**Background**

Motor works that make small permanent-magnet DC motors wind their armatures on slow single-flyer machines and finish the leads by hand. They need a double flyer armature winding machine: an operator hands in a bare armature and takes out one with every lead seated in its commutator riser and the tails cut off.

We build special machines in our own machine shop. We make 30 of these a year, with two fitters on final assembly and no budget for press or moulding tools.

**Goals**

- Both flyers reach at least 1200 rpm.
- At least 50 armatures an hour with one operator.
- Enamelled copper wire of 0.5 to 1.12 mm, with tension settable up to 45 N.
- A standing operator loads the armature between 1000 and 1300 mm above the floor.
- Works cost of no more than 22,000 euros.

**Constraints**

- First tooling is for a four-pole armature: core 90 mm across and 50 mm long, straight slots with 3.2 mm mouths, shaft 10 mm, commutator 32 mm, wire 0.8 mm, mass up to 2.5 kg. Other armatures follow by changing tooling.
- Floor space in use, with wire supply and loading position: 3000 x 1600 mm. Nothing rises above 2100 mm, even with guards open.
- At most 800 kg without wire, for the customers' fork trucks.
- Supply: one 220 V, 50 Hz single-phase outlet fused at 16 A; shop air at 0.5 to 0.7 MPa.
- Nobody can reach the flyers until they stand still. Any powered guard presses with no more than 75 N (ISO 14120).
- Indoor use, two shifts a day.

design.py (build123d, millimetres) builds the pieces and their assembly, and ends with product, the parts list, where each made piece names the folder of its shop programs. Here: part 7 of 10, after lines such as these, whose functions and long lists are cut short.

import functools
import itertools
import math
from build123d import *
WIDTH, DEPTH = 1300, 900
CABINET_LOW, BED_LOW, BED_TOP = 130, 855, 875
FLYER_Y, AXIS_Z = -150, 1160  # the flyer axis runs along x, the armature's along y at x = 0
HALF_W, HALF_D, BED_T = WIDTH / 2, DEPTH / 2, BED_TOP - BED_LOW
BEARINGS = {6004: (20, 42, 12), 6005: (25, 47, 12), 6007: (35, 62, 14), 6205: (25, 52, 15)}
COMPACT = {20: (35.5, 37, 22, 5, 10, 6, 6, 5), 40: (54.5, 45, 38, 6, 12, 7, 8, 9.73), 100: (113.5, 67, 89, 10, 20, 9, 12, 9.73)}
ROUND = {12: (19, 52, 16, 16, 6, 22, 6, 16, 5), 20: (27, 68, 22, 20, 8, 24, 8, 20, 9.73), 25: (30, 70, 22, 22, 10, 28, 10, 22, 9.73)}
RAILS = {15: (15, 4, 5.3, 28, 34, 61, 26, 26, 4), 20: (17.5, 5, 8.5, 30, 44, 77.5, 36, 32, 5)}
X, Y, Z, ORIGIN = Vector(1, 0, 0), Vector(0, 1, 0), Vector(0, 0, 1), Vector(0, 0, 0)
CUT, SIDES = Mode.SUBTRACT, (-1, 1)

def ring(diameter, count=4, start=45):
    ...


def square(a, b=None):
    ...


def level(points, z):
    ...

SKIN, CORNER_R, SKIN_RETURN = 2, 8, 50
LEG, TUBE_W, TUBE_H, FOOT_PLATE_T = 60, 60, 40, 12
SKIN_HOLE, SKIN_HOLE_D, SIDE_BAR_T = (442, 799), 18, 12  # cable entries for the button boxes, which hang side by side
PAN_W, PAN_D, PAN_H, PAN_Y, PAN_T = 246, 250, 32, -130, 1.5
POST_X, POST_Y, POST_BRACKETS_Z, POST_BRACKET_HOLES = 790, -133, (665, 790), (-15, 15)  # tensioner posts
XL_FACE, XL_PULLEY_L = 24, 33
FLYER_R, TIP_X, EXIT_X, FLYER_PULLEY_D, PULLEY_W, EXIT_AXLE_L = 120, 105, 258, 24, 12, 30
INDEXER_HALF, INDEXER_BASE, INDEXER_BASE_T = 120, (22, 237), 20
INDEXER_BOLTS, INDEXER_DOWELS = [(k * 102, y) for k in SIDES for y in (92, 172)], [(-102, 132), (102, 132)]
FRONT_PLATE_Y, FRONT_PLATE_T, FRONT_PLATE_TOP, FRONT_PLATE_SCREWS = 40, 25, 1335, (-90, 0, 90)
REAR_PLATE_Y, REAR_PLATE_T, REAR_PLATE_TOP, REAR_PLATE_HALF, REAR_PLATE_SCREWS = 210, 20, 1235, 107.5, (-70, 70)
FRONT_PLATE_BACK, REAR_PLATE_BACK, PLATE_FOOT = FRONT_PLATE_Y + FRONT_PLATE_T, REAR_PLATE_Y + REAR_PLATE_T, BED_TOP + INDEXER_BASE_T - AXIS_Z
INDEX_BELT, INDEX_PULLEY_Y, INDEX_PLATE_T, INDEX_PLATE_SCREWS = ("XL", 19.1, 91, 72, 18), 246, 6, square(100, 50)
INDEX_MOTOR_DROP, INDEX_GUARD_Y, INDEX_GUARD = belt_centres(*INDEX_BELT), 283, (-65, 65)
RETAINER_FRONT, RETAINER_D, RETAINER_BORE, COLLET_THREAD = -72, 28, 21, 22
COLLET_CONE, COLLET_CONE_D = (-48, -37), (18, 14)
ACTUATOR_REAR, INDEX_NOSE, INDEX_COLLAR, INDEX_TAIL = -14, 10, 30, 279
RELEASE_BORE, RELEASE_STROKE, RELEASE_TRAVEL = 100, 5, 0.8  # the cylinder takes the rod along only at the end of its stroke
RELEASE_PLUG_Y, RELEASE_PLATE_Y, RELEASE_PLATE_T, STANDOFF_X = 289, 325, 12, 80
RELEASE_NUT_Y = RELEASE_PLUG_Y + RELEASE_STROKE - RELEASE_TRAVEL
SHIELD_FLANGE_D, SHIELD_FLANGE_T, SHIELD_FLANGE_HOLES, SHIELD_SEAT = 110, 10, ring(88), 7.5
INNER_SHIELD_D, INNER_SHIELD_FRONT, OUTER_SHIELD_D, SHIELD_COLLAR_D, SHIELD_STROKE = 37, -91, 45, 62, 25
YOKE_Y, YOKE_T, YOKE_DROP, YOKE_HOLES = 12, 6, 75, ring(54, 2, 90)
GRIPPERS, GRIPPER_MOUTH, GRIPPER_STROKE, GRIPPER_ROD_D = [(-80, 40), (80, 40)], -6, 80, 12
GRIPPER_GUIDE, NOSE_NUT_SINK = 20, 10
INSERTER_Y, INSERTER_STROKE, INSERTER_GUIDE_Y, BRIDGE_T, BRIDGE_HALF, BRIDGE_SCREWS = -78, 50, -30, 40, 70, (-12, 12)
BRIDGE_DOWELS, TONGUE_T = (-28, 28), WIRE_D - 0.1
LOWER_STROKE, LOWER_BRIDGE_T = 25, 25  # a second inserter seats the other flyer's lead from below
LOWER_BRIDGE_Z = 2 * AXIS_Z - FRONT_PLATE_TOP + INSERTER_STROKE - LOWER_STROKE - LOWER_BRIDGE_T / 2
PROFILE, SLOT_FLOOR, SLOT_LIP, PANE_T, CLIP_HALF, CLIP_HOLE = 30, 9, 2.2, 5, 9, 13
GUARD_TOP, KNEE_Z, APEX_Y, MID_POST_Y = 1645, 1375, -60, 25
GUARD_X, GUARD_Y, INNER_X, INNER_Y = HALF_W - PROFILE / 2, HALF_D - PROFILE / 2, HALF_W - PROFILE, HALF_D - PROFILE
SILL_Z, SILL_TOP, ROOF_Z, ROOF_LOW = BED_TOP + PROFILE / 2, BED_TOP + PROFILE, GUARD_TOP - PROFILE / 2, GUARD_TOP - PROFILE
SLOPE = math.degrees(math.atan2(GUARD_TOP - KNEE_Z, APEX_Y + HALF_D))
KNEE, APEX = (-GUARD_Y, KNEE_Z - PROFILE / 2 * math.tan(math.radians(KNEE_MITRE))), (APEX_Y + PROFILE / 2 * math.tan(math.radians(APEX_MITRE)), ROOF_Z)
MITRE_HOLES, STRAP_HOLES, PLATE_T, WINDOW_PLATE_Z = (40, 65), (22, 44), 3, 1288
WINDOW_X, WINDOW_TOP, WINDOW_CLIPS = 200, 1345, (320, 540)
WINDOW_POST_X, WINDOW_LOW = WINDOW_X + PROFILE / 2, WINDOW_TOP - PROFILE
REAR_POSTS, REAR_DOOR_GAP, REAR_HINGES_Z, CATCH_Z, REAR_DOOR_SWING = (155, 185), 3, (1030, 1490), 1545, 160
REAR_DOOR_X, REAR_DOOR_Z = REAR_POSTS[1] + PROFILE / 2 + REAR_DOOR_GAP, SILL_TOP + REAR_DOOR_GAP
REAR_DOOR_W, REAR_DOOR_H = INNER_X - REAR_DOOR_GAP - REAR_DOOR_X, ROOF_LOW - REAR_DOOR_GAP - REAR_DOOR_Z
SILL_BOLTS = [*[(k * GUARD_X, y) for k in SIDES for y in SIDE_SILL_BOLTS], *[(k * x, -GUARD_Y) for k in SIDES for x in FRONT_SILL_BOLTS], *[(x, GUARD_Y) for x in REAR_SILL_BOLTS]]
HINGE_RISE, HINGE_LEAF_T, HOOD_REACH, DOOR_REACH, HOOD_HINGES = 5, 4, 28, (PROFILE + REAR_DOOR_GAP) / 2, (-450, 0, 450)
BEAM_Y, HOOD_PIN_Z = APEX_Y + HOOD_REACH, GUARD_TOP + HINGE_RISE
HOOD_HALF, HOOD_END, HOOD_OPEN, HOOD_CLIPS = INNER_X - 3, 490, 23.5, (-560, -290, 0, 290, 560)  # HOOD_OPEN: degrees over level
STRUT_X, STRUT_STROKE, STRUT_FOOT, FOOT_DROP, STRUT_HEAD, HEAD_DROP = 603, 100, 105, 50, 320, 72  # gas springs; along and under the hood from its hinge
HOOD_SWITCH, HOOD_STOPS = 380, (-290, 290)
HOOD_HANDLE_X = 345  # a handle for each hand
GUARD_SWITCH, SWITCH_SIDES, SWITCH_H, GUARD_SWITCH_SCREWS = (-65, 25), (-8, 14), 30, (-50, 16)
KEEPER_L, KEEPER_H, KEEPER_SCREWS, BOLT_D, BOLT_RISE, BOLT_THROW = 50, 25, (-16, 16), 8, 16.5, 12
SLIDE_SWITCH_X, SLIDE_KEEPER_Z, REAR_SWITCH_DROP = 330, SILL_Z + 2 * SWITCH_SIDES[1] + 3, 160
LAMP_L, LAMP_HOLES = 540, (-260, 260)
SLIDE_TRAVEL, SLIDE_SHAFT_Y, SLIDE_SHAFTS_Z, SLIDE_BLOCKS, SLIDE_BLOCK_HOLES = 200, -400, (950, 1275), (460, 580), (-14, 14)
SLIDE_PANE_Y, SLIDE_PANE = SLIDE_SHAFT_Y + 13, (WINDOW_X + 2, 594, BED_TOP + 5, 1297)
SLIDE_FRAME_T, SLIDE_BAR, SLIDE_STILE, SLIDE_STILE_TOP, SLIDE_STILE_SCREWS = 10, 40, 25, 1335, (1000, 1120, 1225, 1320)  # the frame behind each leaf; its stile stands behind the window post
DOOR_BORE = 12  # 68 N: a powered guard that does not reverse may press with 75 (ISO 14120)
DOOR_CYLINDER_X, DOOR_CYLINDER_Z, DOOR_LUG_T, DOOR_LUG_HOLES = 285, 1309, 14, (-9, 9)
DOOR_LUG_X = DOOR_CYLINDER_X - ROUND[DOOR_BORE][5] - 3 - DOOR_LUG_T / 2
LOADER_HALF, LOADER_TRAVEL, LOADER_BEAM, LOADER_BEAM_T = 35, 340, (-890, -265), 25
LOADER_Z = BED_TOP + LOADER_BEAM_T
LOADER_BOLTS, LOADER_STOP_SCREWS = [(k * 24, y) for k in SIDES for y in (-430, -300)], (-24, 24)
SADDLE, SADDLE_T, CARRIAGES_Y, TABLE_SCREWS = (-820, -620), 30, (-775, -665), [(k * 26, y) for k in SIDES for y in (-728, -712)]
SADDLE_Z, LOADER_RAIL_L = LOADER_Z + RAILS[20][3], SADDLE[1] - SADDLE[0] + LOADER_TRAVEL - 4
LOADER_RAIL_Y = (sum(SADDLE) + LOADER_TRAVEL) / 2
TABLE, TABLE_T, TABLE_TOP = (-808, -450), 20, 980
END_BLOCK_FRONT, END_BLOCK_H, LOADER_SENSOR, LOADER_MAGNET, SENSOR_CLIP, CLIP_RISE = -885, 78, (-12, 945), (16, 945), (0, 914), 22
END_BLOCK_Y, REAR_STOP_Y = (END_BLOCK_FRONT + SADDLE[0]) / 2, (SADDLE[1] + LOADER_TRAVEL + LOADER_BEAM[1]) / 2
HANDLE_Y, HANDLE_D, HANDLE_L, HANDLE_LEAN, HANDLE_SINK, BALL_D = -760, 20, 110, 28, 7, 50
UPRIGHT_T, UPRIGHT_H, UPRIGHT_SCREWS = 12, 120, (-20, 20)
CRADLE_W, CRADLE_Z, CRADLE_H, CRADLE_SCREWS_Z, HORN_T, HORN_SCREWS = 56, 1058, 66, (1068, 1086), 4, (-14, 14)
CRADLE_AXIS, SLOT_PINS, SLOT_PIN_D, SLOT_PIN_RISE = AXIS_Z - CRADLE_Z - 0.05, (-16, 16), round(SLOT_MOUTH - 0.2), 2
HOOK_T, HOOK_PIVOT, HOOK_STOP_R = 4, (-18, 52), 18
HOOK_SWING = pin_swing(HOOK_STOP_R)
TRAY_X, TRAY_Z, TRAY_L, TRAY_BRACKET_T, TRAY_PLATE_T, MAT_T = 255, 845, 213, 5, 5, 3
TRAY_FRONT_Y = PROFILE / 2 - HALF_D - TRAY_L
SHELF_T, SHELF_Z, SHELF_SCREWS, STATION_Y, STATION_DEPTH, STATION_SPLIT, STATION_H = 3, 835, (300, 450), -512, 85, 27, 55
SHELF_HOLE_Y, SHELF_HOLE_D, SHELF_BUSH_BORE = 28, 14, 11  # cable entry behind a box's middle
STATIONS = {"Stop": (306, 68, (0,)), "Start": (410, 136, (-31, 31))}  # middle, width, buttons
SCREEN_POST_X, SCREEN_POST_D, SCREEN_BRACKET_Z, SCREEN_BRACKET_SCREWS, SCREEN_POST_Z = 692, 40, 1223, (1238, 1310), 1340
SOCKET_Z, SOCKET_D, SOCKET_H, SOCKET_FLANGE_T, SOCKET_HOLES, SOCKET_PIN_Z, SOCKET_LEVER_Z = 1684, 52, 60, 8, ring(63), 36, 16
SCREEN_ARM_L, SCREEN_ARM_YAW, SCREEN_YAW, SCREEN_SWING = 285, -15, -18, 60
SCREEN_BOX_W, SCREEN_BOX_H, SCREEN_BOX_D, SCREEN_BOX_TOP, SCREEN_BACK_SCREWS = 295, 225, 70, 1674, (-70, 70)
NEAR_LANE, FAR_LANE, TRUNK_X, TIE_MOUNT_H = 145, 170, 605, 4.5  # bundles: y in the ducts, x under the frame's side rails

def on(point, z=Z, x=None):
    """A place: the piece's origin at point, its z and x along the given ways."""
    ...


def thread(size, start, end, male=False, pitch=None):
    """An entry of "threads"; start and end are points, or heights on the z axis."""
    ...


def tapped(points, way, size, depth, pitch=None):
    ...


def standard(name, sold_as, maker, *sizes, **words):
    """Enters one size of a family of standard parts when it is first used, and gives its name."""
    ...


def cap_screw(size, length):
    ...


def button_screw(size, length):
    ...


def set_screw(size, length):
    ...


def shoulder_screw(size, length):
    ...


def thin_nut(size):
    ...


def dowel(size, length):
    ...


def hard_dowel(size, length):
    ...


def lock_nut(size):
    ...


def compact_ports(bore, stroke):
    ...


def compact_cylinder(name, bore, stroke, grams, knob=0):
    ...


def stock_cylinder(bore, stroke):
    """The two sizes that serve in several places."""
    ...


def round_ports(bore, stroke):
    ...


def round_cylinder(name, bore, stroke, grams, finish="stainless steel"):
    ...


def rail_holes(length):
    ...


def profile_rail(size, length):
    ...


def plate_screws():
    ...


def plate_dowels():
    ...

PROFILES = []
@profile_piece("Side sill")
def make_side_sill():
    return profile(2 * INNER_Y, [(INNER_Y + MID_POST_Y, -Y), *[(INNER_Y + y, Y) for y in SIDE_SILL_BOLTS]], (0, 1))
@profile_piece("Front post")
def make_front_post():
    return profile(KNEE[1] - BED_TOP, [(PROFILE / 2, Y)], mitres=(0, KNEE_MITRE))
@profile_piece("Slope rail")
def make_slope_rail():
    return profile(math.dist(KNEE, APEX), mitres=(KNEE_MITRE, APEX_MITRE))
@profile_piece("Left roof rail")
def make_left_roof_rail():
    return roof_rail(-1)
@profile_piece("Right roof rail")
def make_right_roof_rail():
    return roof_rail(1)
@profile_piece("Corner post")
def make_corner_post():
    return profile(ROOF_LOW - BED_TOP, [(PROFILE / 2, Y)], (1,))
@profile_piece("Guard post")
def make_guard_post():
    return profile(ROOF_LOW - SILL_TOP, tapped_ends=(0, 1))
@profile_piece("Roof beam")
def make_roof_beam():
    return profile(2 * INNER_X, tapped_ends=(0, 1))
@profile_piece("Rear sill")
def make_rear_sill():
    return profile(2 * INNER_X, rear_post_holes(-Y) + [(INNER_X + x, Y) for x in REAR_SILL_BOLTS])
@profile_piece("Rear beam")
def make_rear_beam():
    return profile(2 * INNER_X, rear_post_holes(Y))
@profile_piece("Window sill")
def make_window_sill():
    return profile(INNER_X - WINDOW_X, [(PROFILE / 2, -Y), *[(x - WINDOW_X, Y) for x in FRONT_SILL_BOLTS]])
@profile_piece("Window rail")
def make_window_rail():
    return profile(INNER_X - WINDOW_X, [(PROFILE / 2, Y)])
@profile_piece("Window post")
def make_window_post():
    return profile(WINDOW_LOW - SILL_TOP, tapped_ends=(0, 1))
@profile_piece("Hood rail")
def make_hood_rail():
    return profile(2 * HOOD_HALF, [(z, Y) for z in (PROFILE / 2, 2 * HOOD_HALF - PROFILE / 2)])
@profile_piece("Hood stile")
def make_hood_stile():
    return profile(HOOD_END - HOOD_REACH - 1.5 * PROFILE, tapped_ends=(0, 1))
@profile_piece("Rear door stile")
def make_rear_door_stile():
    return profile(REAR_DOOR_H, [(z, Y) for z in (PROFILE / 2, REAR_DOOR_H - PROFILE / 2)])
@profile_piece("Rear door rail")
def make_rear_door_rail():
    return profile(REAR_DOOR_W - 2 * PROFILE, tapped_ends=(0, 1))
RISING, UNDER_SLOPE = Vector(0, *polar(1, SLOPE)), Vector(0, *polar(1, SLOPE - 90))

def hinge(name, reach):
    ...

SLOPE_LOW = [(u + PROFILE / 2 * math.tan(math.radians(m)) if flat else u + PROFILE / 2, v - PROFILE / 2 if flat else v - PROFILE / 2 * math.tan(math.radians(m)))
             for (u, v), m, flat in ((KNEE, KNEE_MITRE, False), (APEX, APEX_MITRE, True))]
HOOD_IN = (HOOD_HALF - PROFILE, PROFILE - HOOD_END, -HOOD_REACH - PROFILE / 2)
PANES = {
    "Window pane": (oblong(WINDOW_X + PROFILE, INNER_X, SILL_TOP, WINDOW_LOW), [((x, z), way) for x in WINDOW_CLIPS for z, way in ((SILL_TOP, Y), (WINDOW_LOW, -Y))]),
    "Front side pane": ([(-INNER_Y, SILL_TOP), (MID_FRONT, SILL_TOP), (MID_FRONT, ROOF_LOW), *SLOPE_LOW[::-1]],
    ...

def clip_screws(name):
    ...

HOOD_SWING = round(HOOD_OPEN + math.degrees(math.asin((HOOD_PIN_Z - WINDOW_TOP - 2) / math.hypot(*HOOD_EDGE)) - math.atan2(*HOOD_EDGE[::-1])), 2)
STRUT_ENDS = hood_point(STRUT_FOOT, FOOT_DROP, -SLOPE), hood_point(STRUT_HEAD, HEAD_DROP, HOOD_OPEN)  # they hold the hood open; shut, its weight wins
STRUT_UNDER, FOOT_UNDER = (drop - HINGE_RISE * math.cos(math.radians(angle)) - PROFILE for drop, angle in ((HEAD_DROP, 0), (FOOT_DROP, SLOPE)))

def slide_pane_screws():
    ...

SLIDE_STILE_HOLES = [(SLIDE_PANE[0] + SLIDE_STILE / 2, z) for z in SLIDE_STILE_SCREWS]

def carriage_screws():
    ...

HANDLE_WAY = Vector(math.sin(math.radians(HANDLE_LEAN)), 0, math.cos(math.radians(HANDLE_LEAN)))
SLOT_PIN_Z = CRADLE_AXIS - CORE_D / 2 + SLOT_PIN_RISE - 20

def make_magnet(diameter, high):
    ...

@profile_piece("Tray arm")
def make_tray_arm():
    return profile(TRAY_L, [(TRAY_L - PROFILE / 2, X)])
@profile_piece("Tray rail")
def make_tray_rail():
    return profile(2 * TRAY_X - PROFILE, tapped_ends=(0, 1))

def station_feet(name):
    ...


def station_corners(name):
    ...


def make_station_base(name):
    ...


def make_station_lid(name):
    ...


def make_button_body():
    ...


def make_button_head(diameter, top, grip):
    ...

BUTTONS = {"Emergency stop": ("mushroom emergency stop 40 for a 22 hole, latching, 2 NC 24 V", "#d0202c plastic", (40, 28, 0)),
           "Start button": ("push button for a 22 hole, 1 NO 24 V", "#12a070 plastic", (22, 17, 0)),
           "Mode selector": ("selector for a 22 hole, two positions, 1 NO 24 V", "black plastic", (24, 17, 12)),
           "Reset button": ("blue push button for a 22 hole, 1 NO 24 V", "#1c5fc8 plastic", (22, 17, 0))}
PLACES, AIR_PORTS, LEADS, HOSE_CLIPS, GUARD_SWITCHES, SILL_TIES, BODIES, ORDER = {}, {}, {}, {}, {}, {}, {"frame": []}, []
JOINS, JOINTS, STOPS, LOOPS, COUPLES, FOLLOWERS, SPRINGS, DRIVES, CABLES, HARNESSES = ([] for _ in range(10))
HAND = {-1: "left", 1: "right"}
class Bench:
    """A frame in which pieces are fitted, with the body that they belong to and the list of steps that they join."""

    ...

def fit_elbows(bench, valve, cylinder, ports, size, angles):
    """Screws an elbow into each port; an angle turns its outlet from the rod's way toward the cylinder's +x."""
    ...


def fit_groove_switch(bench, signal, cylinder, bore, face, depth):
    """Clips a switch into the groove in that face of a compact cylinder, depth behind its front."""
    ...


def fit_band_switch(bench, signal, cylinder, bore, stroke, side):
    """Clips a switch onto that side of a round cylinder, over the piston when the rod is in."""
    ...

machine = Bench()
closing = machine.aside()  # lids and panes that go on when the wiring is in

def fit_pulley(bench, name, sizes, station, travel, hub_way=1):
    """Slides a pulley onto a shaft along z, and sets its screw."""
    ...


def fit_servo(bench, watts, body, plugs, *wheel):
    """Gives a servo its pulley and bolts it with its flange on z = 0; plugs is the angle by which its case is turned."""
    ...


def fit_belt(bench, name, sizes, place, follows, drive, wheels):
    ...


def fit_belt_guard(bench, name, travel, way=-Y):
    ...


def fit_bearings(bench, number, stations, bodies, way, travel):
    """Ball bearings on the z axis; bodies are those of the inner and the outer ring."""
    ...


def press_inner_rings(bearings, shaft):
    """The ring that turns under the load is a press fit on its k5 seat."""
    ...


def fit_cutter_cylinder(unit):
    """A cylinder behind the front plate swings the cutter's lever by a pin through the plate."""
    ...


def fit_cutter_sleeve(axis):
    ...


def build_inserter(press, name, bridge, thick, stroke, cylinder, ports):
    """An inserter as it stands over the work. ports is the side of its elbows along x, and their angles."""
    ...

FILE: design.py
def fit_indexer():
    unit = machine.aside()
    axis = unit.at(on((0, 0, AXIS_Z), Y, -X))  # z is the machine's y, y is up
    spindle, rod = axis.at(body="index spindle"), axis.at(body="collet rod")
    base = unit.fit("Indexer base", Pos(0, 0, BED_TOP))
    unit.fit("Indexer front plate", Pos(0, FRONT_PLATE_Y, AXIS_Z), Z, 20)
    unit.fit("Indexer rear plate", Pos(0, REAR_PLATE_Y, AXIS_Z), Z, 20)
    unit.screws(cap_screw(10, 30), level(plate_screws(), BED_TOP + 11), -Z)
    unit.fit_all(hard_dowel(8, 32), [Pos(x, y, BED_TOP + 1) for x, y in plate_dowels()], -Z, 35, press=base)  # reamed together, with both bearing seats lined up on a test bar
    axis.fit_all("Indexer tie bar", [Pos(side * STANDOFF_X, 0, FRONT_PLATE_BACK) for side in SIDES], Y, 190)
    axis.screws(cap_screw(8, 30), [(side * STANDOFF_X, 0, FRONT_PLATE_Y + 9) for side in SIDES], -Z, 9)
    axis.fit_all("Release standoff", [Pos(side * STANDOFF_X, 0, REAR_PLATE_BACK) for side in SIDES], Z, 40)
    front_bearing = fit_bearings(axis, 6205, [FRONT_PLATE_Y], (spindle.body, "frame"), -Z, 20)
    shaft = spindle.fit("Index spindle", Pos(0, 0, INDEX_NOSE), -Z, 230)
    spindle.fit("Index spacer", Pos(0, 0, FRONT_PLATE_Y + BEARINGS[6205][2]), Z, 260)
    press_inner_rings(front_bearing + fit_bearings(axis, 6205, [REAR_PLATE_BACK - BEARINGS[6205][2]], (spindle.body, "frame"), Z, 110), shaft)
    spindle.fit(lock_nut(25), Pos(0, 0, REAR_PLATE_BACK), Z, 100)
    spindle.key(20, 25, (INDEX_PULLEY_Y + INDEX_TAIL) / 2, shaft)
    driven = fit_pulley(spindle, "Index pulley", ("XL", INDEX_BELT[3], XL_FACE, XL_PULLEY_L, 20, 36, 6, 90), INDEX_PULLEY_Y, 80)
    axis.joint("index", "hinge", spindle.body, (0, 0, FRONT_PLATE_BACK), Z)

    shield = axis.at(body="outer shield")
    pusher = axis.unit(stock_cylinder(20, SHIELD_STROKE), on((0, -YOKE_DROP, FRONT_PLATE_BACK), -Z, Y), ("frame", shield.body), Z, 10)
    axis.screws(cap_screw(5, 25), [(x, y - YOKE_DROP, FRONT_PLATE_Y + 12) for x, y in square(COMPACT[20][2])], -Z)
    fit_elbows(axis, "shield", pusher[0], compact_ports(20, SHIELD_STROKE), COMPACT[20][-1], (-105, -75))
    for state, face, depth in (("forward", X, 21), ("back", -X, 41)):
        fit_groove_switch(axis, "shield " + state, pusher[0], 20, face, depth)

    motor = axis.at(Pos(0, -INDEX_MOTOR_DROP, REAR_PLATE_BACK)).aside()
    motor.fit("Index motor plate")
    pair, driver = fit_servo(motor, 400, "index motor", 180, ("XL", INDEX_BELT[4], XL_FACE, XL_PULLEY_L, 14, 26, 4, 90 + 180 / INDEX_BELT[4]), INDEX_PULLEY_Y + XL_FACE - REAR_PLATE_BACK, 30, -1)
    axis.bring("index drive", motor, Z, 130)
    axis.screws(cap_screw(6, 20), [(x, y - round(INDEX_MOTOR_DROP), REAR_PLATE_BACK + INDEX_PLATE_T) for x, y in INDEX_PLATE_SCREWS], Z)
    fit_belt(axis, "Index belt", INDEX_BELT, Pos(0, 0, INDEX_PULLEY_Y + XL_FACE / 2) * Rot(0, 0, -90), "index motor", "index", [driver, driven])
    DRIVES.append({"joint": "index", "by": pair, "rated": 4.9, "peak": 14.5, "speed": 4500, "brake": False})

    # collet: disc springs close it, the cylinder pulls it open
    core = rod.aside()
    core.fit("Release rod", Pos(0, 0, ACTUATOR_REAR))
    stack = core.fit("Disc spring stack", Pos(0, 0, ACTUATOR_REAR), -Z, 40)
    actuator = core.fit("Collet actuator", Pos(0, 0, COLLET_CONE[0]), -Z, 15)
    axis.bring("release rod", core, -Z, 290)
    spindle.fit("Collet retainer", Pos(0, 0, RETAINER_FRONT), -Z, 80)
    collet = spindle.fit("Collet", Pos(0, 0, RETAINER_FRONT), -Z, 40)
    plug = axis.at(body="release plug")
    puller = plug.fit("Release plug", Pos(0, 0, RELEASE_PLUG_Y), Z, 50)
    collar = rod.fit("Release nut", Pos(0, 0, RELEASE_NUT_Y), Z, 40)
    rod.fit(thin_nut(8), Pos(0, 0, RELEASE_NUT_Y + 8), Z, 40)
    plug.fit("Release cap", Pos(0, 0, RELEASE_PLUG_Y + 7), Z, 40)
    rear, face = axis.aside(), RELEASE_PLATE_Y + RELEASE_PLATE_T
    _, dead, holes, screw, *_, port = COMPACT[RELEASE_BORE]
    rear.fit("Release plate", Pos(0, 0, RELEASE_PLATE_Y))
    pair = rear.unit(compact_cylinder("Release", RELEASE_BORE, RELEASE_STROKE, (1650, 570)), on((0, 0, face), -Z, -X), ("frame", plug.body), Z, 20, Pos(0, 0, RELEASE_STROKE))
    rear.screws(cap_screw(screw, 25), level(square(holes), RELEASE_PLATE_Y), -Z)
    fit_elbows(rear, "collet", pair[0], compact_ports(RELEASE_BORE, RELEASE_STROKE), port, (100, 80))
    fit_groove_switch(rear, "collet open", pair[0], RELEASE_BORE, -X, dead + RELEASE_STROKE - 21)
    axis.bring("release cylinder", rear, Z, 30)
    axis.screws(cap_screw(8, 30), [(side * STANDOFF_X, 0, face) for side in SIDES], Z)
    fit_belt_guard(unit.at(on((0, INDEX_GUARD_Y, AXIS_Z), -Z)), "Index belt guard", 250, -Z)
    axis.cylinder("collet", pair, plug.body, (0, 0, face), Z, (0, RELEASE_STROKE), 4520, 30)
    spindle.joint("collet rod", "slide", rod.body, (0, 0, INDEX_NOSE), Z, (0, RELEASE_TRAVEL))
    FOLLOWERS.append({"joint": "collet rod", "between": [collar, puller], "toward": -1})
    STOPS.append({"joint": "collet rod", "at": 0, "between": [actuator, collet]})
    SPRINGS.append({"copy": stack, "from": [rod.body, axis.point((0, 0, ACTUATOR_REAR))], "to": [spindle.body, axis.point((0, 0, INDEX_NOSE))]})

    # shields and cutter
    fit_cutter_cylinder(unit)
    flange = axis.fit("Shield flange", Pos(0, 0, FRONT_PLATE_Y - SHIELD_FLANGE_T), -Z, 125)
    axis.screws(cap_screw(6, 16), level(SHIELD_FLANGE_HOLES, FRONT_PLATE_Y - SHIELD_FLANGE_T + 6.5), -Z)
    axis.fit("Inner shield", Pos(0, 0, INNER_SHIELD_FRONT), -Z, 125, press=flange)
    fit_cutter_sleeve(axis)
    shield.fit("Yoke spacer", on((0, -YOKE_DROP, FRONT_PLATE_BACK - COMPACT[20][5]), -Z), -Z, 35)
    shield.fit("Shield yoke", Pos(0, 0, YOKE_Y), -Z, 125)
    shield.screws(cap_screw(6, 16), [(0, -YOKE_DROP, YOKE_Y)], -Z)
    shield.fit("Outer shield", Pos(0, 0, RETAINER_FRONT), -Z, 120)
    shield.screws(cap_screw(4, 14), level(YOKE_HOLES, YOKE_Y - 8), -Z)
    axis.cylinder("shield", pusher, shield.body, ORIGIN, -Z, (0, SHIELD_STROKE), 188, 200)

    for (x, y), hand in zip(GRIPPERS, ("right", "left")):
        name, line = hand + " gripper", axis.at(Pos(x, y, 0))
        line.fit("Gripper sleeve", Pos(0, 0, GRIPPER_MOUTH), -Z, 30, press="Indexer front plate-1")
        pair = line.unit(round_cylinder("Gripper", 20, GRIPPER_STROKE, (160, 75)), on((0, 0, REAR_PLATE_BACK), -Z), ("frame", name), Z, 50)
        line.fit("Nose nut", on((0, 0, REAR_PLATE_Y + NOSE_NUT_SINK), -Z), -Z, 45)
        fit_band_switch(line, name + " back", pair[0], 20, GRIPPER_STROKE, -Y)
        fit_elbows(line, name, pair[0], round_ports(20, GRIPPER_STROKE), ROUND[20][-1], [math.copysign(angle, x) for angle in (125, 55)])
        line.fit(thin_nut(8), Pos(0, 0, REAR_PLATE_BACK - ROUND[20][5] - 4), -Z, 25, name)
        line.fit("Gripper rod", Pos(0, 0, GRIPPER_MOUTH), -Z, 205, name)
        line.fit("Gripper jaw", Pos(0, 0, GRIPPER_MOUTH), -Z, 20, name)
        line.cylinder(name, pair, name, (0, 0, FRONT_PLATE_Y), -Z, (0, GRIPPER_STROKE), 158, 300)

    # lead inserters
    press = unit.at(Pos(0, INSERTER_Y, 0)).aside()
    cylinder = build_inserter(press, "inserter", "Inserter bridge", BRIDGE_T, INSERTER_STROKE, compact_cylinder("Inserter", 40, INSERTER_STROKE, (560, 74), 52), (-1, 90, 45))
    for state, depth in (("down", 22.5), ("up", 22.5 + INSERTER_STROKE)):
        fit_groove_switch(press, "inserter " + state, cylinder, 40, Y, depth)
    unit.fit_all(dowel(6, 24), [Pos(x, FRONT_PLATE_Y + FRONT_PLATE_T / 2, FRONT_PLATE_TOP - 12) for x in BRIDGE_DOWELS], Z, 20, press="Indexer front plate-1")
    unit.bring("inserter", press, Z, 120)
    unit.screws(cap_screw(10, 50), [(x, FRONT_PLATE_Y + FRONT_PLATE_T / 2, FRONT_PLATE_TOP + BRIDGE_T - 11) for x in BRIDGE_SCREWS], Z)
    press = unit.at(Pos(0, INSERTER_Y, LOWER_BRIDGE_Z) * Rot(0, 180, 0) * Pos(0, 0, -FRONT_PLATE_TOP - LOWER_BRIDGE_T / 2)).aside()
    cylinder = build_inserter(press, "lower inserter", "Lower bridge", LOWER_BRIDGE_T, LOWER_STROKE, stock_cylinder(40, LOWER_STROKE), (1, -95, -70))
    fit_groove_switch(press, "lower inserter back", cylinder, 40, Y, 22.5 + LOWER_STROKE)
    unit.fit_all(dowel(6, 24), [on((x, FRONT_PLATE_Y - 12, LOWER_BRIDGE_Z), Y) for x in BRIDGE_DOWELS], -Y, 20, press="Indexer front plate-1")
    unit.bring("lower inserter", press, -Y, 150)
    unit.screws(cap_screw(10, 50), [(x, FRONT_PLATE_BACK, LOWER_BRIDGE_Z) for x in BRIDGE_SCREWS], Y)

    machine.bring("indexer", unit, Z, 60)
    machine.screws(cap_screw(10, 25), level(INDEXER_BOLTS, BED_TOP + INDEXER_BASE_T - 10), Z, 10)
    machine.fit_all(hard_dowel(8, 32), [Pos(x, y, BED_TOP + INDEXER_BASE_T - 32) for x, y in INDEXER_DOWELS], Z, 35, press=base)  # reamed together, with the indexer square to the flyer axis


def profile_at(point):
    """The profile on whose face this point of the machine lies."""
    seen = {f"{piece}-{number}": (place.inverse() * Location(point)).position for piece in PROFILES for number, place in enumerate(PLACES.get(piece, []), 1)}
    return min((p.Z, copy) for copy, p in seen.items() if abs(max(abs(p.X), abs(p.Y)) - PROFILE / 2) < 0.1 and min(abs(p.X), abs(p.Y)) < 0.1 and p.Z > 0)[1]


def twist_in(bench, piece, point, out, along):
    """A hammer nut or clip: it drops into the slot that runs along, and a quarter turn clamps it to the slot's lips."""
    name = bench.step([bench.put(piece, on(point, out, along))], out, 10, turn={"at": bench.point(point), "axis": bench.way(out), "angle": 90})[0]
    JOINS.append([name, profile_at(bench.point(point)), "clamp"])


def slot_mount(bench, piece, place, way, seats, thick, screw=cap_screw, travel=20, sunk=0):
    """Screws a piece to profiles; seats are (point on the profile's face, way out of it, way of its slot)."""
    for seat in seats:
        twist_in(bench, "Hammer nut", *seat)
    name = bench.fit(piece, place, way, travel)
    for point, out, _ in seats:
        bench.screws(screw(6, max(n for n in (10, 12, 16, 20, 25, 30) if n <= thick + 8)), [Vector(point) + out * thick], out, sunk)
    return name


def core_screws(bench, middles, out):
    """M8 screws through a profile, whose middle is given, into the core of the one that butts against it."""
    bench.screws(cap_screw(8, 40), [Vector(p) + out * (PROFILE / 2 - SLOT_FLOOR) for p in middles], out)


def corner_bracket(bench, corner, a, b):
    slot_mount(bench, "Corner bracket", on(corner, b, a), (a + b).normalized(), [(Vector(corner) + a * 22, b, a), (Vector(corner) + b * 22, a, b)], 4)


def glaze(bench, name, side):
    """Clips a pane into the opening that lies round z = 0, on that side of it."""
    for at, way in PANES[name][1]:
        twist_in(bench, "Pane clip", (*at, 0), way, way.cross(Z))
    bench.fit(name, Pos(0, 0, side * (CLIP_HALF + PANE_T / 2) - PANE_T / 2), Z * side, 20)
    bench.screws(button_screw(5, 16), [p + Z * (side * (CLIP_HALF + PANE_T)) for p in clip_screws(name)], Z * side)


def fit_hinge(fixed, moving, name, reach):
    """Both benches have the pin along x and their leaf toward +y."""
    for bench in (fixed, moving):
        twist_in(bench, "Hammer nut", (0, reach, -HINGE_RISE), Z, X)
    leaves = [bench.put(piece) for bench, piece in zip((fixed, moving), hinge(name, reach))]
    machine.step(leaves, (Vector(fixed.way(Z)) + Vector(moving.way(Z))).normalized(), 20)
    for bench in (fixed, moving):
        bench.screws(button_screw(6, 12), [(0, reach, HINGE_LEAF_T - HINGE_RISE)], Z)


def fit_guard_frame():
    guard = machine.aside()
    guard.fit("Rear sill", on((-INNER_X, GUARD_Y, SILL_Z), X))
    posts = [(k * x, GUARD_Y) for k in SIDES for x in REAR_POSTS]
    for x, y in posts:
        guard.fit("Guard post", Pos(x, y, SILL_TOP), Y)
    guard.fit("Rear beam", on((-INNER_X, GUARD_Y, ROOF_Z), X), Z)
    core_screws(guard, level(posts, SILL_Z), -Z)
    core_screws(guard, level(posts, ROOF_Z), Z)
    for side in SIDES:
        wall = guard.at(Pos(side * GUARD_X, 0, 0)).aside()
        wall.fit("Side sill", on((0, -INNER_Y, SILL_Z), Y, -X))
        wall.fit("Guard post", Pos(0, MID_POST_Y, SILL_TOP), Z)
        core_screws(wall, [(0, MID_POST_Y, SILL_Z)], -Z)
        for piece, k in (("Front post", -1), ("Corner post", 1)):
            wall.fit(piece, on((0, k * GUARD_Y, BED_TOP), Z, X * k), Y * k)
            core_screws(wall, [(0, k * GUARD_Y, SILL_Z)], Y * k)
        wall.fit(f"{HAND[side].capitalize()} roof rail", on((0, *APEX), Y, -X), Z)
        core_screws(wall, [(0, y, ROOF_Z) for y in (MID_POST_Y, GUARD_Y)], Z)
        wall.fit("Slope rail", on((0, *KNEE), RISING, -X), X * side)
        knee = Vector(0, *SLOPE_LOW[0])
        slot_mount(wall, "Knee strap", Pos(knee), Y, [(knee + way * r, out, way) for way, out in ((-Z, Y), (RISING, UNDER_SLOPE)) for r in STRAP_HOLES], PLATE_T, button_screw)
        guard.bring(HAND[side] + " guard side", wall, X * side, 50)
        corner_bracket(guard, (side * INNER_X, INNER_Y, ROOF_Z), X * -side, -Y)
        window = guard.aside()
        window.fit("Window sill", on((side * WINDOW_X, -GUARD_Y, SILL_Z), X * side, Y * side))
        window.fit("Window post", Pos(side * WINDOW_POST_X, -GUARD_Y, SILL_TOP), Z)
        rail = window.fit("Window rail", on((side * WINDOW_X, -GUARD_Y, WINDOW_TOP - PROFILE / 2), X * side, Y * side), Z)
        core_screws(window, [(side * WINDOW_POST_X, -GUARD_Y, SILL_Z)], -Z)
        core_screws(window, [(side * WINDOW_POST_X, -GUARD_Y, WINDOW_TOP - PROFILE / 2)], Z)
        window.fit("Profile cap", on((side * WINDOW_X, -GUARD_Y, WINDOW_TOP - PROFILE / 2), X * -side), X * -side, 15, press=rail)
        seat = (side * WINDOW_POST_X, -HALF_D, WINDOW_PLATE_Z)
        slot_mount(window, "Window plate", on(seat, -Y), -Y, [(seat, -Y, Z)], PLATE_T, button_screw)
        guard.bring(HAND[side] + " window", window, -Y, 50)
        corner_bracket(guard, (side * INNER_X, -GUARD_Y, WINDOW_LOW), X * -side, -Z)
    guard.fit("Roof beam", on((-INNER_X, BEAM_Y, ROOF_Z), X), Z)
    for side in SIDES:
        core_screws(guard, [(side * GUARD_X, BEAM_Y, ROOF_Z)], X * side)
        apex, out = Vector(side * HALF_W, *APEX), X * side
        slot_mount(guard, "Apex plate", on(apex, out, out.cross(Y - RISING)), out, [(apex + way * r, out, way) for way in (-RISING, Y) for r in MITRE_HOLES], PLATE_T, button_screw)
    machine.bring("guard frame", guard, Z, 700)
    for bolt in level(SILL_BOLTS, SILL_TOP - SLOT_FLOOR):
        machine.screws(cap_screw(8, 40), [bolt], Z, PROFILE)
    slot_mount(machine, "Work lamp", Pos(0, BEAM_Y, ROOF_LOW), -Z, [((x, BEAM_Y, ROOF_LOW), -Z, X) for x in LAMP_HOLES], 4)


def fit_guard_switch(guard, seat):
    """The profile's slot runs along x of the seat."""
    bolt = guard + " bolt"
    for x in GUARD_SWITCH_SCREWS:
        twist_in(seat, "Hammer nut", (x, 0, 0), Z, X)
    pair = seat.unit(("Guard switch", "Guard bolt"), Location(), ("frame", bolt), Z, 20, on((0, 0, BOLT_RISE), Y))
    seat.screws(cap_screw(6, 16), [(x, 0, 8) for x in GUARD_SWITCH_SCREWS], Z, SWITCH_H - 8)
    seat.joint(bolt, "slide", bolt, (0, 0, BOLT_RISE), Y, (0, BOLT_THROW))
    STOPS.extend({"joint": bolt, "at": end, "between": pair[::-1]} for end in (0, BOLT_THROW))
    DRIVES.append({"joint": bolt, "by": pair, "rated": 3, "peak": 3, "speed": 100, "brake": False})
    GUARD_SWITCHES[guard] = pair[0]


def fit_keeper(seat):
    slot_mount(seat, "Bolt keeper", Location(), Z, [((x, 0, 0), Z, X) for x in KEEPER_SCREWS], 8, sunk=KEEPER_H - 8)

def fit_sliding_door(side):
    name = HAND[side] + " sliding door"
    door = machine.at(body=name)
    seat, number = (side * SLIDE_SWITCH_X, -INNER_Y, SILL_Z), 1 if side < 0 else 2
    fit_guard_switch(name, machine.at(on(seat, Y, -X)))
    for host, point, out, along in (*[("Window sill", (side * x, -INNER_Y, SILL_Z), Y, X) for x in (455, 570)], ("Side sill", (side * INNER_X, -370, SILL_Z), X * -side, Y)):
        mount = machine.fit("Tie mount", on(point, out, along), out, 20, glue=f"{host}-{number}")
        SILL_TIES.setdefault(side, []).append((Vector(point) + out * (TIE_MOUNT_H + 2.6), along, mount))
    for z in SLIDE_SHAFTS_Z:
        for x in (WINDOW_POST_X, GUARD_X):
            slot_mount(machine, "Shaft support", on((side * x, -INNER_Y, z), Y, -X), Y, [((side * x, -INNER_Y, z - 20), Y, Z)], 8)
        door.fit_all("Door bush", [Pos(side * x, SLIDE_SHAFT_Y, z) for x in SLIDE_BLOCKS], -Y, 100)
        machine.fit("Door shaft", on((side * WINDOW_X, SLIDE_SHAFT_Y, z), X * side), X * side, HALF_W - WINDOW_X + 5)
        for x in (WINDOW_POST_X, GUARD_X):
            machine.screws(set_screw(5, 6), [(side * x, SLIDE_SHAFT_Y, z + 11)], Z)
    foot = side * (DOOR_CYLINDER_X - 8)
    slot_mount(machine, "Door cylinder foot", on((foot, -INNER_Y, DOOR_CYLINDER_Z), Y, -X), Y, [((foot, -INNER_Y, WINDOW_TOP - PROFILE / 2), Y, X)], 8)
    pair = machine.unit(round_cylinder("Door", DOOR_BORE, SLIDE_TRAVEL, (100, 60)), on((side * DOOR_CYLINDER_X, SLIDE_SHAFT_Y, DOOR_CYLINDER_Z), X * -side, Y * side), ("frame", name), X * side, 45)
    fit_elbows(machine, HAND[side] + " door", pair[0], round_ports(DOOR_BORE, SLIDE_TRAVEL), ROUND[DOOR_BORE][-1], (180, side * 155))
    door.fit(thin_nut(6), on((side * (DOOR_LUG_X + DOOR_LUG_T / 2), SLIDE_SHAFT_Y, DOOR_CYLINDER_Z), X * side), X * -side, 70)
    door.fit("Door lug", Pos(side * DOOR_LUG_X, SLIDE_SHAFT_Y, DOOR_CYLINDER_Z), X * -side, 70)
    leaf = door.aside()
    leaf.fit("Sliding door", on((side * SLIDE_PANE[0], SLIDE_PANE_Y + PANE_T / 2, SLIDE_PANE[2]), Z, X * side))
    leaf.fit("Sliding door frame", on((side * SLIDE_PANE[0], SLIDE_PANE_Y + PANE_T + SLIDE_FRAME_T / 2, SLIDE_PANE[2]), Z, X * side), Y, 20)
    leaf.screws(button_screw(5, 16), [(side * x, SLIDE_PANE_Y, z) for x, z in SLIDE_STILE_HOLES], -Y)
    keeper = leaf.at(on((side * (SLIDE_SWITCH_X + SLIDE_TRAVEL), SLIDE_PANE_Y, SLIDE_KEEPER_Z), -Y, -X))
    keeper.fit("Bolt keeper", Location(), Z, 20)
    keeper.screws(cap_screw(6, 25), [(x, 0, 8) for x in KEEPER_SCREWS], Z, KEEPER_H - 8)
    closing.bring(name, leaf, path=[[0, 10, 0], [-side * (SLIDE_PANE[0] + SLIDE_PANE[1]) / 2, 0, 0], [0, -TRAY_L - 100, 0]])  # in through the loading opening
    for x, z in sorted(slide_pane_screws(), reverse=True):
        behind = closing.at(body=name).reached((side * x, SLIDE_PANE_Y + 42, z), *[(0, y, z) for y in (SLIDE_PANE_Y + 42, -DEPTH)])
        framed = x in SLIDE_BLOCKS
        behind.screws(button_screw(5, 25 if framed else 16), [(side * x, SLIDE_PANE_Y + PANE_T + SLIDE_FRAME_T * framed, z)], Y)
    machine.cylinder(name, pair, name, (side * SLIDE_BLOCKS[0], SLIDE_SHAFT_Y, SLIDE_SHAFTS_Z[1]), X * -side, (0, SLIDE_TRAVEL), 68, 300)


def fit_hood():
    pin = machine.at(Pos(0, APEX_Y, HOOD_PIN_Z))
    hood = pin.at(Rot(-HOOD_OPEN, 0, 0), "hood")
    leaf = hood.at(Pos(0, 0, -HINGE_RISE - PROFILE / 2)).aside()
    stiles = [side * (HOOD_HALF - PROFILE / 2) for side in SIDES]
    leaf.fit_all("Hood stile", [on((x, HOOD_IN[2], 0), -Y) for x in stiles])
    for y, out in ((-HOOD_REACH, Y), (PROFILE / 2 - HOOD_END, -Y)):
        rail = leaf.fit("Hood rail", on((-HOOD_HALF, y, 0), X, out.cross(X)), out)
        core_screws(leaf, [(x, y, 0) for x in stiles], out)
    glaze(leaf, "Hood pane", 1)
    for side, x in zip(SIDES, stiles):
        slot_mount(leaf, "Strut lug", on((side * STRUT_X, -STRUT_HEAD, -PROFILE / 2 - STRUT_UNDER), Z, X * side), -Z, [((x, k * 23 - STRUT_HEAD, -PROFILE / 2), -Z, Y) for k in SIDES], 4, button_screw)
        grip = Vector(side * HOOD_HANDLE_X, PROFILE / 2 - HOOD_END, PROFILE / 2)
        slot_mount(leaf, "Door handle", Pos(grip), Z, [(grip + X * (k * 45), Z, X) for k in SIDES], 8)
    fit_keeper(leaf.at(on((stiles[1], -HOOD_SWITCH, -PROFILE / 2), -Z, Y)))
    hood.bring("hood", leaf, Z, 60)
    for x in HOOD_HINGES:
        fit_hinge(pin.at(Pos(x, 0, 0)), hood.at(Pos(x, 0, 0) * Rot(0, 0, 180)), "Hood", HOOD_REACH)
    stops = [slot_mount(pin, "Hood stop", Pos(x, 0, 0), Z, [((x, HOOD_REACH, -HINGE_RISE), Z, X)], 8) for x in HOOD_STOPS]
    slope = pin.at(Rot(SLOPE, 0, 0) * Pos(0, 0, -HINGE_RISE * math.cos(math.radians(SLOPE)) - PROFILE))
    fit_guard_switch("hood", slope.at(on((GUARD_X, -HOOD_SWITCH, 0), -Z, -Y)))
    for side in SIDES:
        name = HAND[side] + " gas spring"
        foot, head = (Vector(side * STRUT_X, *end) for end in STRUT_ENDS)
        along = (head - foot).normalized()
        slot_mount(slope, "Strut foot", on((side * INNER_X, -STRUT_FOOT, -FOOT_UNDER), X * -side, Y * -side), -Z, [((side * GUARD_X, k * 20 - STRUT_FOOT, 0), -Z, Y) for k in SIDES], 8)
        pair = machine.unit(("Gas spring tube", "Gas spring rod"), on(foot, along, X), (name, name + " rod"), X * -side, 40)
        machine.screws(shoulder_screw(8, 5), [foot - X * (2.5 * side)], X * -side)
        machine.at(body="hood").screws(shoulder_screw(8, 5), [head - X * (2.5 * side)], X * -side)
        machine.joint(name, "hinge", name, foot, X)
        machine.at(body=name).joint(name + " rod", "slide", name + " rod", head, along, (-STRUT_STROKE, 0))
        LOOPS.append({"between": [name + " rod", "hood"], "at": list(head), "axis": [1, 0, 0]})
    pin.joint("hood", "hinge", "hood", ORIGIN, X, (0, HOOD_SWING), holds_by=pair)
    STOPS.extend([{"joint": "hood", "at": 0, "between": ["Hood rail-1", stops[0]]}, {"joint": "hood", "at": HOOD_SWING, "between": [rail, "Window rail-1"]}])


def fit_rear_door(side):
    name, middle = f"{HAND[side]} guard door", REAR_DOOR_Z + REAR_DOOR_H / 2
    leaf = machine.at(Pos(side * (REAR_DOOR_X + REAR_DOOR_W / 2), GUARD_Y, middle), name).aside()
    x, z = (REAR_DOOR_W - PROFILE) / 2, (REAR_DOOR_H - PROFILE) / 2
    leaf.fit("Rear door pane")
    for k in SIDES:
        leaf.fit("Rear door rail", on((PROFILE / 2 - x, 0, k * z), X), Z * k)
    for k in SIDES:
        leaf.fit("Rear door stile", on((k * x, 0, -REAR_DOOR_H / 2), Z, Y * -k), X * k)
        core_screws(leaf, [(k * x, 0, i * z) for i in SIDES], X * k)
    free_stile = f"Rear door stile-{len(PLACES['Rear door stile']) - (side > 0)}"
    slot_mount(leaf, "Door handle", on((-side * x, PROFILE / 2, 0), Y, Z), Y, [((-side * x, PROFILE / 2, k * 45), Y, Z) for k in SIDES], 8)
    fit_keeper(leaf.at(on((-side * x, -PROFILE / 2, -REAR_SWITCH_DROP), -Y, Z * side)))
    low, high = ((side * REAR_POSTS[1], INNER_Y, height) for height in (middle - REAR_SWITCH_DROP, CATCH_Z))
    fit_guard_switch(name, machine.at(on(low, -Y, Z * -side)))
    catch = slot_mount(machine, "Door catch", on(high, -Y, X * side), -Y, [(high, -Y, Z)], 8)
    machine.bring(name, leaf, Y, 60)
    pin = (side * (GUARD_X - DOOR_REACH), HALF_D + HINGE_RISE)
    for height in REAR_HINGES_Z:
        fit_hinge(machine.at(on((*pin, height), Y, Z * side)), machine.at(on((*pin, height), Y, Z * -side), name), "Door", DOOR_REACH)
    machine.joint(name, "hinge", name, (*pin, middle), Z * -side, (0, REAR_DOOR_SWING), holds_by="hand")
    STOPS.append({"joint": name, "at": 0, "between": [free_stile, catch]})


def fit_panes():
    for side in SIDES:
        glaze(closing.at(on((0, -GUARD_Y, 0), Y * -side, X * side)), "Window pane", side)
        for name in ("Front side pane", "Rear side pane"):
            glaze(machine.at(on((side * GUARD_X, 0, 0), X)), name, side)
    glaze(machine.at(on((0, GUARD_Y, 0), -Y)), "Rear pane", -1)
    glaze(machine.at(Pos(0, 0, ROOF_Z)), "Roof pane", 1)


def fit_loader():
    loader = machine.aside()
    loader.fit("Loader beam", Pos(0, 0, BED_TOP))
    rail, carriage = profile_rail(20, LOADER_RAIL_L)
    loader.fit(rail, on((0, LOADER_RAIL_Y, LOADER_Z), Z, Y), Z, 20)
    loader.screws(cap_screw(5, 20), [(0, LOADER_RAIL_Y + y, LOADER_Z + RAILS[20][0] - RAILS[20][2]) for y in rail_holes(LOADER_RAIL_L)], Z)
    slide = loader.at(body="loader").aside()
    saddle = slide.fit("Loader saddle", Pos(0, 0, SADDLE_Z))
    slide.fit_all(carriage, [on((0, y, LOADER_Z), Z, Y) for y in CARRIAGES_Y], -Z, 20)
    slide.screws(cap_screw(5, 25), level(carriage_screws(), SADDLE_Z + SADDLE_T - 11), Z)
    slide.fit("Loader table", Pos(0, 0, TABLE_TOP - TABLE_T), Z, 20)
    slide.screws(cap_screw(6, 30), level(TABLE_SCREWS, SADDLE_Z + 11), -Z)
    handle = slide.at(on((0, HANDLE_Y, TABLE_TOP), HANDLE_WAY))
    handle.fit("Loader handle", Pos(0, 0, -HANDLE_SINK), Z, 30)
    handle.fit("Ball knob", Pos(0, 0, HANDLE_L - HANDLE_SINK), Z, 30)
    slide.fit("Loader upright", Pos(0, TABLE[1], TABLE_TOP), Z, 20)
    slide.screws(cap_screw(5, 25), [(x, TABLE[1] - UPRIGHT_T / 2, TABLE_TOP - TABLE_T + 6) for x in UPRIGHT_SCREWS], -Z)
    cradle = slide.at(Pos(0, FLYER_Y - LOADER_TRAVEL, CRADLE_Z))
    trough = cradle.fit("Cradle", Location(), -Y, 20)
    cradle.fit_all(dowel(SLOT_PIN_D, 20), [Pos(0, y, SLOT_PIN_Z) for y in SLOT_PINS], Z, 20, press=trough)
    pivot = cradle.at(Pos(-CRADLE_W / 2, *HOOK_PIVOT))
    pin = pivot.fit(dowel(5, 16), on((11, HOOK_STOP_R, 0), -X), -X, 20, press=trough)
    hook = pivot.fit("Cradle hook", Pos(-0.5, 0, 0), -X, 20, "cradle hook")
    pivot.screws(shoulder_screw(8, 5), [(-5, 0, 0)], -X)
    pivot.joint("cradle hook", "hinge", "cradle hook", (-HOOK_T / 2, 0, 0), X, (0, HOOK_SWING), holds_by="hand")
    STOPS.extend({"joint": "cradle hook", "at": at, "between": [hook, pin]} for at in (0, HOOK_SWING))
    slide.screws(cap_screw(8, 30), [(0, TABLE[1], z) for z in CRADLE_SCREWS_Z], Y)
    for turn in (0, 180):
        flank = cradle.at(Rot(0, 0, turn) * Pos(CRADLE_W / 2, 0, 0))
        flank.fit("Cradle horn", Location(), X, 20)
        flank.screws(button_screw(5, 16), [(HORN_T, y, 9) for y in HORN_SCREWS], X)
    loader.bring("loader slide", slide, -Y, 280)
    front = loader.aside()
    end_block = front.fit("Loader end block", Pos(0, END_BLOCK_Y, LOADER_Z))
    front.fit(standard("Loader magnet", "MAGNET 20x5", make_magnet, 20, 5), on((LOADER_MAGNET[0], SADDLE[0] - 0.2, LOADER_MAGNET[1]), -Y), Y, 20, glue=end_block)
    front.fit("Loader sensor", on((LOADER_SENSOR[0], END_BLOCK_FRONT, LOADER_SENSOR[1]), -Y), -Y, 70)
    clip = front.at(on((SENSOR_CLIP[0], END_BLOCK_FRONT, SENSOR_CLIP[1]), -Y))
    clip.fit("Cable clip", Location(), Z, 20)
    clip.screws(button_screw(4, 8), [(0, 0, 1)], Z)
    loader.bring("loader end", front, -Y, 80)
    rear_stop = loader.fit("Loader stop", Pos(0, REAR_STOP_Y, LOADER_Z), Z, 30)
    loader.screws(cap_screw(6, 30), [(x, y, BED_TOP + 7) for x in LOADER_STOP_SCREWS for y in (END_BLOCK_Y, REAR_STOP_Y)], -Z)
    STOPS.extend({"joint": "loader", "at": at, "between": [saddle, stop]} for at, stop in ((0, end_block), (LOADER_TRAVEL, rear_stop)))
    machine.bring("loader", loader, -Y, 250)
    machine.screws(cap_screw(8, 30), level(LOADER_BOLTS, LOADER_Z - 9), Z, 280)
    machine.joint("loader", "slide", "loader", (0, CARRIAGES_Y[0], SADDLE_Z), Y, (0, LOADER_TRAVEL), holds_by="hand")


def fit_tray():
    tray = machine.aside()
    tray.fit("Tray rail", on((PROFILE / 2 - TRAY_X, TRAY_FRONT_Y, TRAY_Z), X))
    for side in SIDES:
        arm = tray.fit("Tray arm", on((side * TRAY_X, -HALF_D, TRAY_Z), -Y, X * side), X * side)
        core_screws(tray, [(side * TRAY_X, TRAY_FRONT_Y, TRAY_Z)], X * side)
        tray.fit("Tray cap", on((side * TRAY_X, -HALF_D - TRAY_L, TRAY_Z), -Y), -Y, 15, press=arm)
    plate = tray.fit("Tray plate", Pos(0, -HALF_D, TRAY_Z - 4.1), Y, TRAY_L)
    tray.fit("Tray mat", Pos(0, -HALF_D, TRAY_Z - 4.1 + TRAY_PLATE_T), Y, TRAY_L, glue=plate)
    machine.bring("tray", tray, -Y, 50)
    for side in SIDES:
        corner = Vector(side * TRAY_X, -HALF_D, TRAY_Z + PROFILE / 2)
        reach = SILL_Z - corner.Z
        slot_mount(machine, "Tray bracket", on(corner, Z, -Y), Z, [(corner - Y * reach, Z, Y), (corner + Z * reach, -Y, X)], TRAY_BRACKET_T)


def fit_button(seat, button, wall):
    """A button in a 22 hole of the wall under z = 0."""
    (kind, colour, sizes), joint = BUTTONS[button], button.lower()
    body, head = seat.unit((standard(button + " body", kind, make_button_body, material="zinc", finish="chrome", grams=45, threads=[thread(22, -12, 0, True, 1)]),
                            standard(button + " head", kind, make_button_head, *sizes, material="PC", finish=colour, grams=10)), Location(), ("frame", joint), Z, 50)
    seat.fit("Button nut", on((0, 0, -wall), -Z), -Z, 50)
    seat.joint(joint, *(("hinge", joint, ORIGIN, -Z, (0, 90)) if sizes[2] else ("slide", joint, ORIGIN, -Z, (0, 4))), holds_by=[head, body])


def fit_buttons():
    slot_mount(machine, "Button shelf", Pos(0, -HALF_D, SHELF_Z), -Y, [((x, -HALF_D, SILL_Z), -Y, X) for x in SHELF_SCREWS], SHELF_T, button_screw)
    buttons = iter(BUTTONS)
    for name, (middle, wide, holes) in STATIONS.items():
        box, sold_as = machine.at(Pos(middle, STATION_Y, SHELF_Z)), f"push button enclosure {wide} x {STATION_DEPTH} x {STATION_H}"
        box.fit("Shelf bush", Pos(0, SHELF_HOLE_Y, 0), -Z, 10, press="Button shelf-1")
        box.fit(standard(f"{name} box base", sold_as + ", base", make_station_base, name, material="ABS", finish="black plastic",
                         threads=tapped(level(station_corners(name), STATION_SPLIT), -Z, 4, 12)), Location(), Z)
        box.screws(button_screw(4, 8), level(station_feet(name), 3), Z, 80)
        lid = box.aside()
        lid.fit(standard(f"{name} box lid", sold_as + ", lid", make_station_lid, name, material="ABS", finish="white plastic"))
        for x, button in zip(holes, buttons):
            fit_button(lid.at(Pos(x, 0, STATION_H)), button, 3)
        closing.bring(name.lower() + " box lid", lid, Z, 50)
        closing.at(box.frame).screws(cap_screw(4, 30), level(station_corners(name), STATION_H - 7), Z, 40)


def fit_screen():
    slot_mount(machine, "Screen bracket", Pos(HALF_W, -GUARD_Y, SCREEN_BRACKET_Z), X, [((HALF_W, -GUARD_Y, z), X, Z) for z in SCREEN_BRACKET_SCREWS], 8)
    stand = machine.at(Pos(SCREEN_POST_X, -GUARD_Y, 0))
    post = stand.fit("Screen post", Pos(0, 0, SCREEN_POST_Z) * Rot(0, 0, SCREEN_ARM_YAW), Z)
    stand.screws(set_screw(8, 10), [(0, SCREEN_POST_D / 2 - 0.03 + 10, z) for z in (SCREEN_POST_Z + 9, KNEE_Z - 9)], Y)
    arm = stand.at(Pos(0, 0, SOCKET_Z) * Rot(0, 0, SCREEN_ARM_YAW), "screen arm").aside()
    tube = arm.fit("Screen arm", on((-38, 0, SOCKET_H + TUBE_H / 2), X))
    ends = [arm, arm.at(Pos(SCREEN_ARM_L, 0, 0) * Rot(0, 0, 180))]
    sockets = []
    for end in ends:
        end.fit("Arm plug", on((-38, 0, SOCKET_H + TUBE_H / 2), X), -X, 15, press=tube)
        sockets.append(end.fit("Screen socket", Location(), -Z, 20))
        end.screws(cap_screw(5, 16), level(SOCKET_HOLES, SOCKET_H - SOCKET_FLANGE_T), -Z)
    machine.bring("screen arm", arm, Z, 60)

    box = arm.at(Pos(SCREEN_ARM_L, 0, 0) * Rot(0, 0, SCREEN_YAW) * Pos(0, -SCREEN_BOX_D / 2, SCREEN_BOX_TOP - SCREEN_BOX_H / 2 - SOCKET_Z), "screen").aside()
    shell = box.fit("Screen box")
    neck = box.fit("Screen neck", Pos(0, SCREEN_BOX_D / 2, SCREEN_BOX_H / 2) * Rot(0, 0, 180 - SCREEN_YAW), Z, 20)
    box.screws(button_screw(5, 10), [(x, SCREEN_BOX_D / 2 + y, SCREEN_BOX_H / 2 - PAN_T) for x, y in ring(68)], -Z)
    panel, glass = box.unit(("Touch screen", "Touch screen glass"), Location(), ("screen", "screen"), -Y, 40)
    JOINS.extend([[panel, shell, "clamp"], [glass, panel, "glue"]])
    back = closing.at(box.frame, "screen")
    back.fit("Screen back", Pos(0, SCREEN_BOX_D, 0), Y, 30)
    for side in SIDES:
        back.screws(button_screw(4, 8), [(side * SCREEN_BOX_W / 2, SCREEN_BOX_D - 10, z) for z in SCREEN_BACK_SCREWS], X * side)
    machine.bring("screen", box, -Z, 60)
    for end, socket, spigot, name, parent, lever_angle in zip(ends, sockets, (post, neck), ("screen arm", "screen"), ("frame", "screen arm"), (0, -90)):
        swivel = Bench(end.frame, "screen arm")
        pin = swivel.fit(dowel(6, 10), on((0, SOCKET_D / 2 - 10, SOCKET_PIN_Z), Y), Y, 15, press=socket)
        lever = swivel.fit("Clamp lever", on((0.03 - SCREEN_POST_D / 2, 0, SOCKET_LEVER_Z), -X, Z) * Rot(0, 0, lever_angle), -X, 8)
        swivel.at(body=parent).joint(name, "hinge", name, (0, 0, SOCKET_LEVER_Z), Z, (-SCREEN_SWING, SCREEN_SWING), holds_by=[lever, spigot])
        STOPS.extend({"joint": name, "at": k * SCREEN_SWING, "between": [pin, spigot]} for k in SIDES)


def fit_post_brackets():
    for side in SIDES:
        post = machine.at(Pos(side * POST_X, POST_Y, 0) * Rot(0, 0, 90 - 90 * side))
        post.fit_all("Post bracket", [Pos(0, 0, z) for z in POST_BRACKETS_Z], X, 20)
        post.fit_all(cap_screw(8, 30), [on((HALF_W - SKIN - SIDE_BAR_T - POST_X, y, z), -X) for y in POST_BRACKET_HOLES for z in POST_BRACKETS_Z], -X, 100)


def fit_wire_pulley(seat, piece="Wire pulley", spacer=0):
    """A pulley on a shoulder screw that goes into the face z = 0."""
    if spacer:
        seat.fit("Pulley spacer", Location(), Z, 20)
    seat.fit(piece, Pos(0, 0, spacer + PULLEY_W / 2), Z, 20)
    seat.screws(shoulder_screw(6, spacer + PULLEY_W), [(0, 0, spacer + PULLEY_W)], Z)
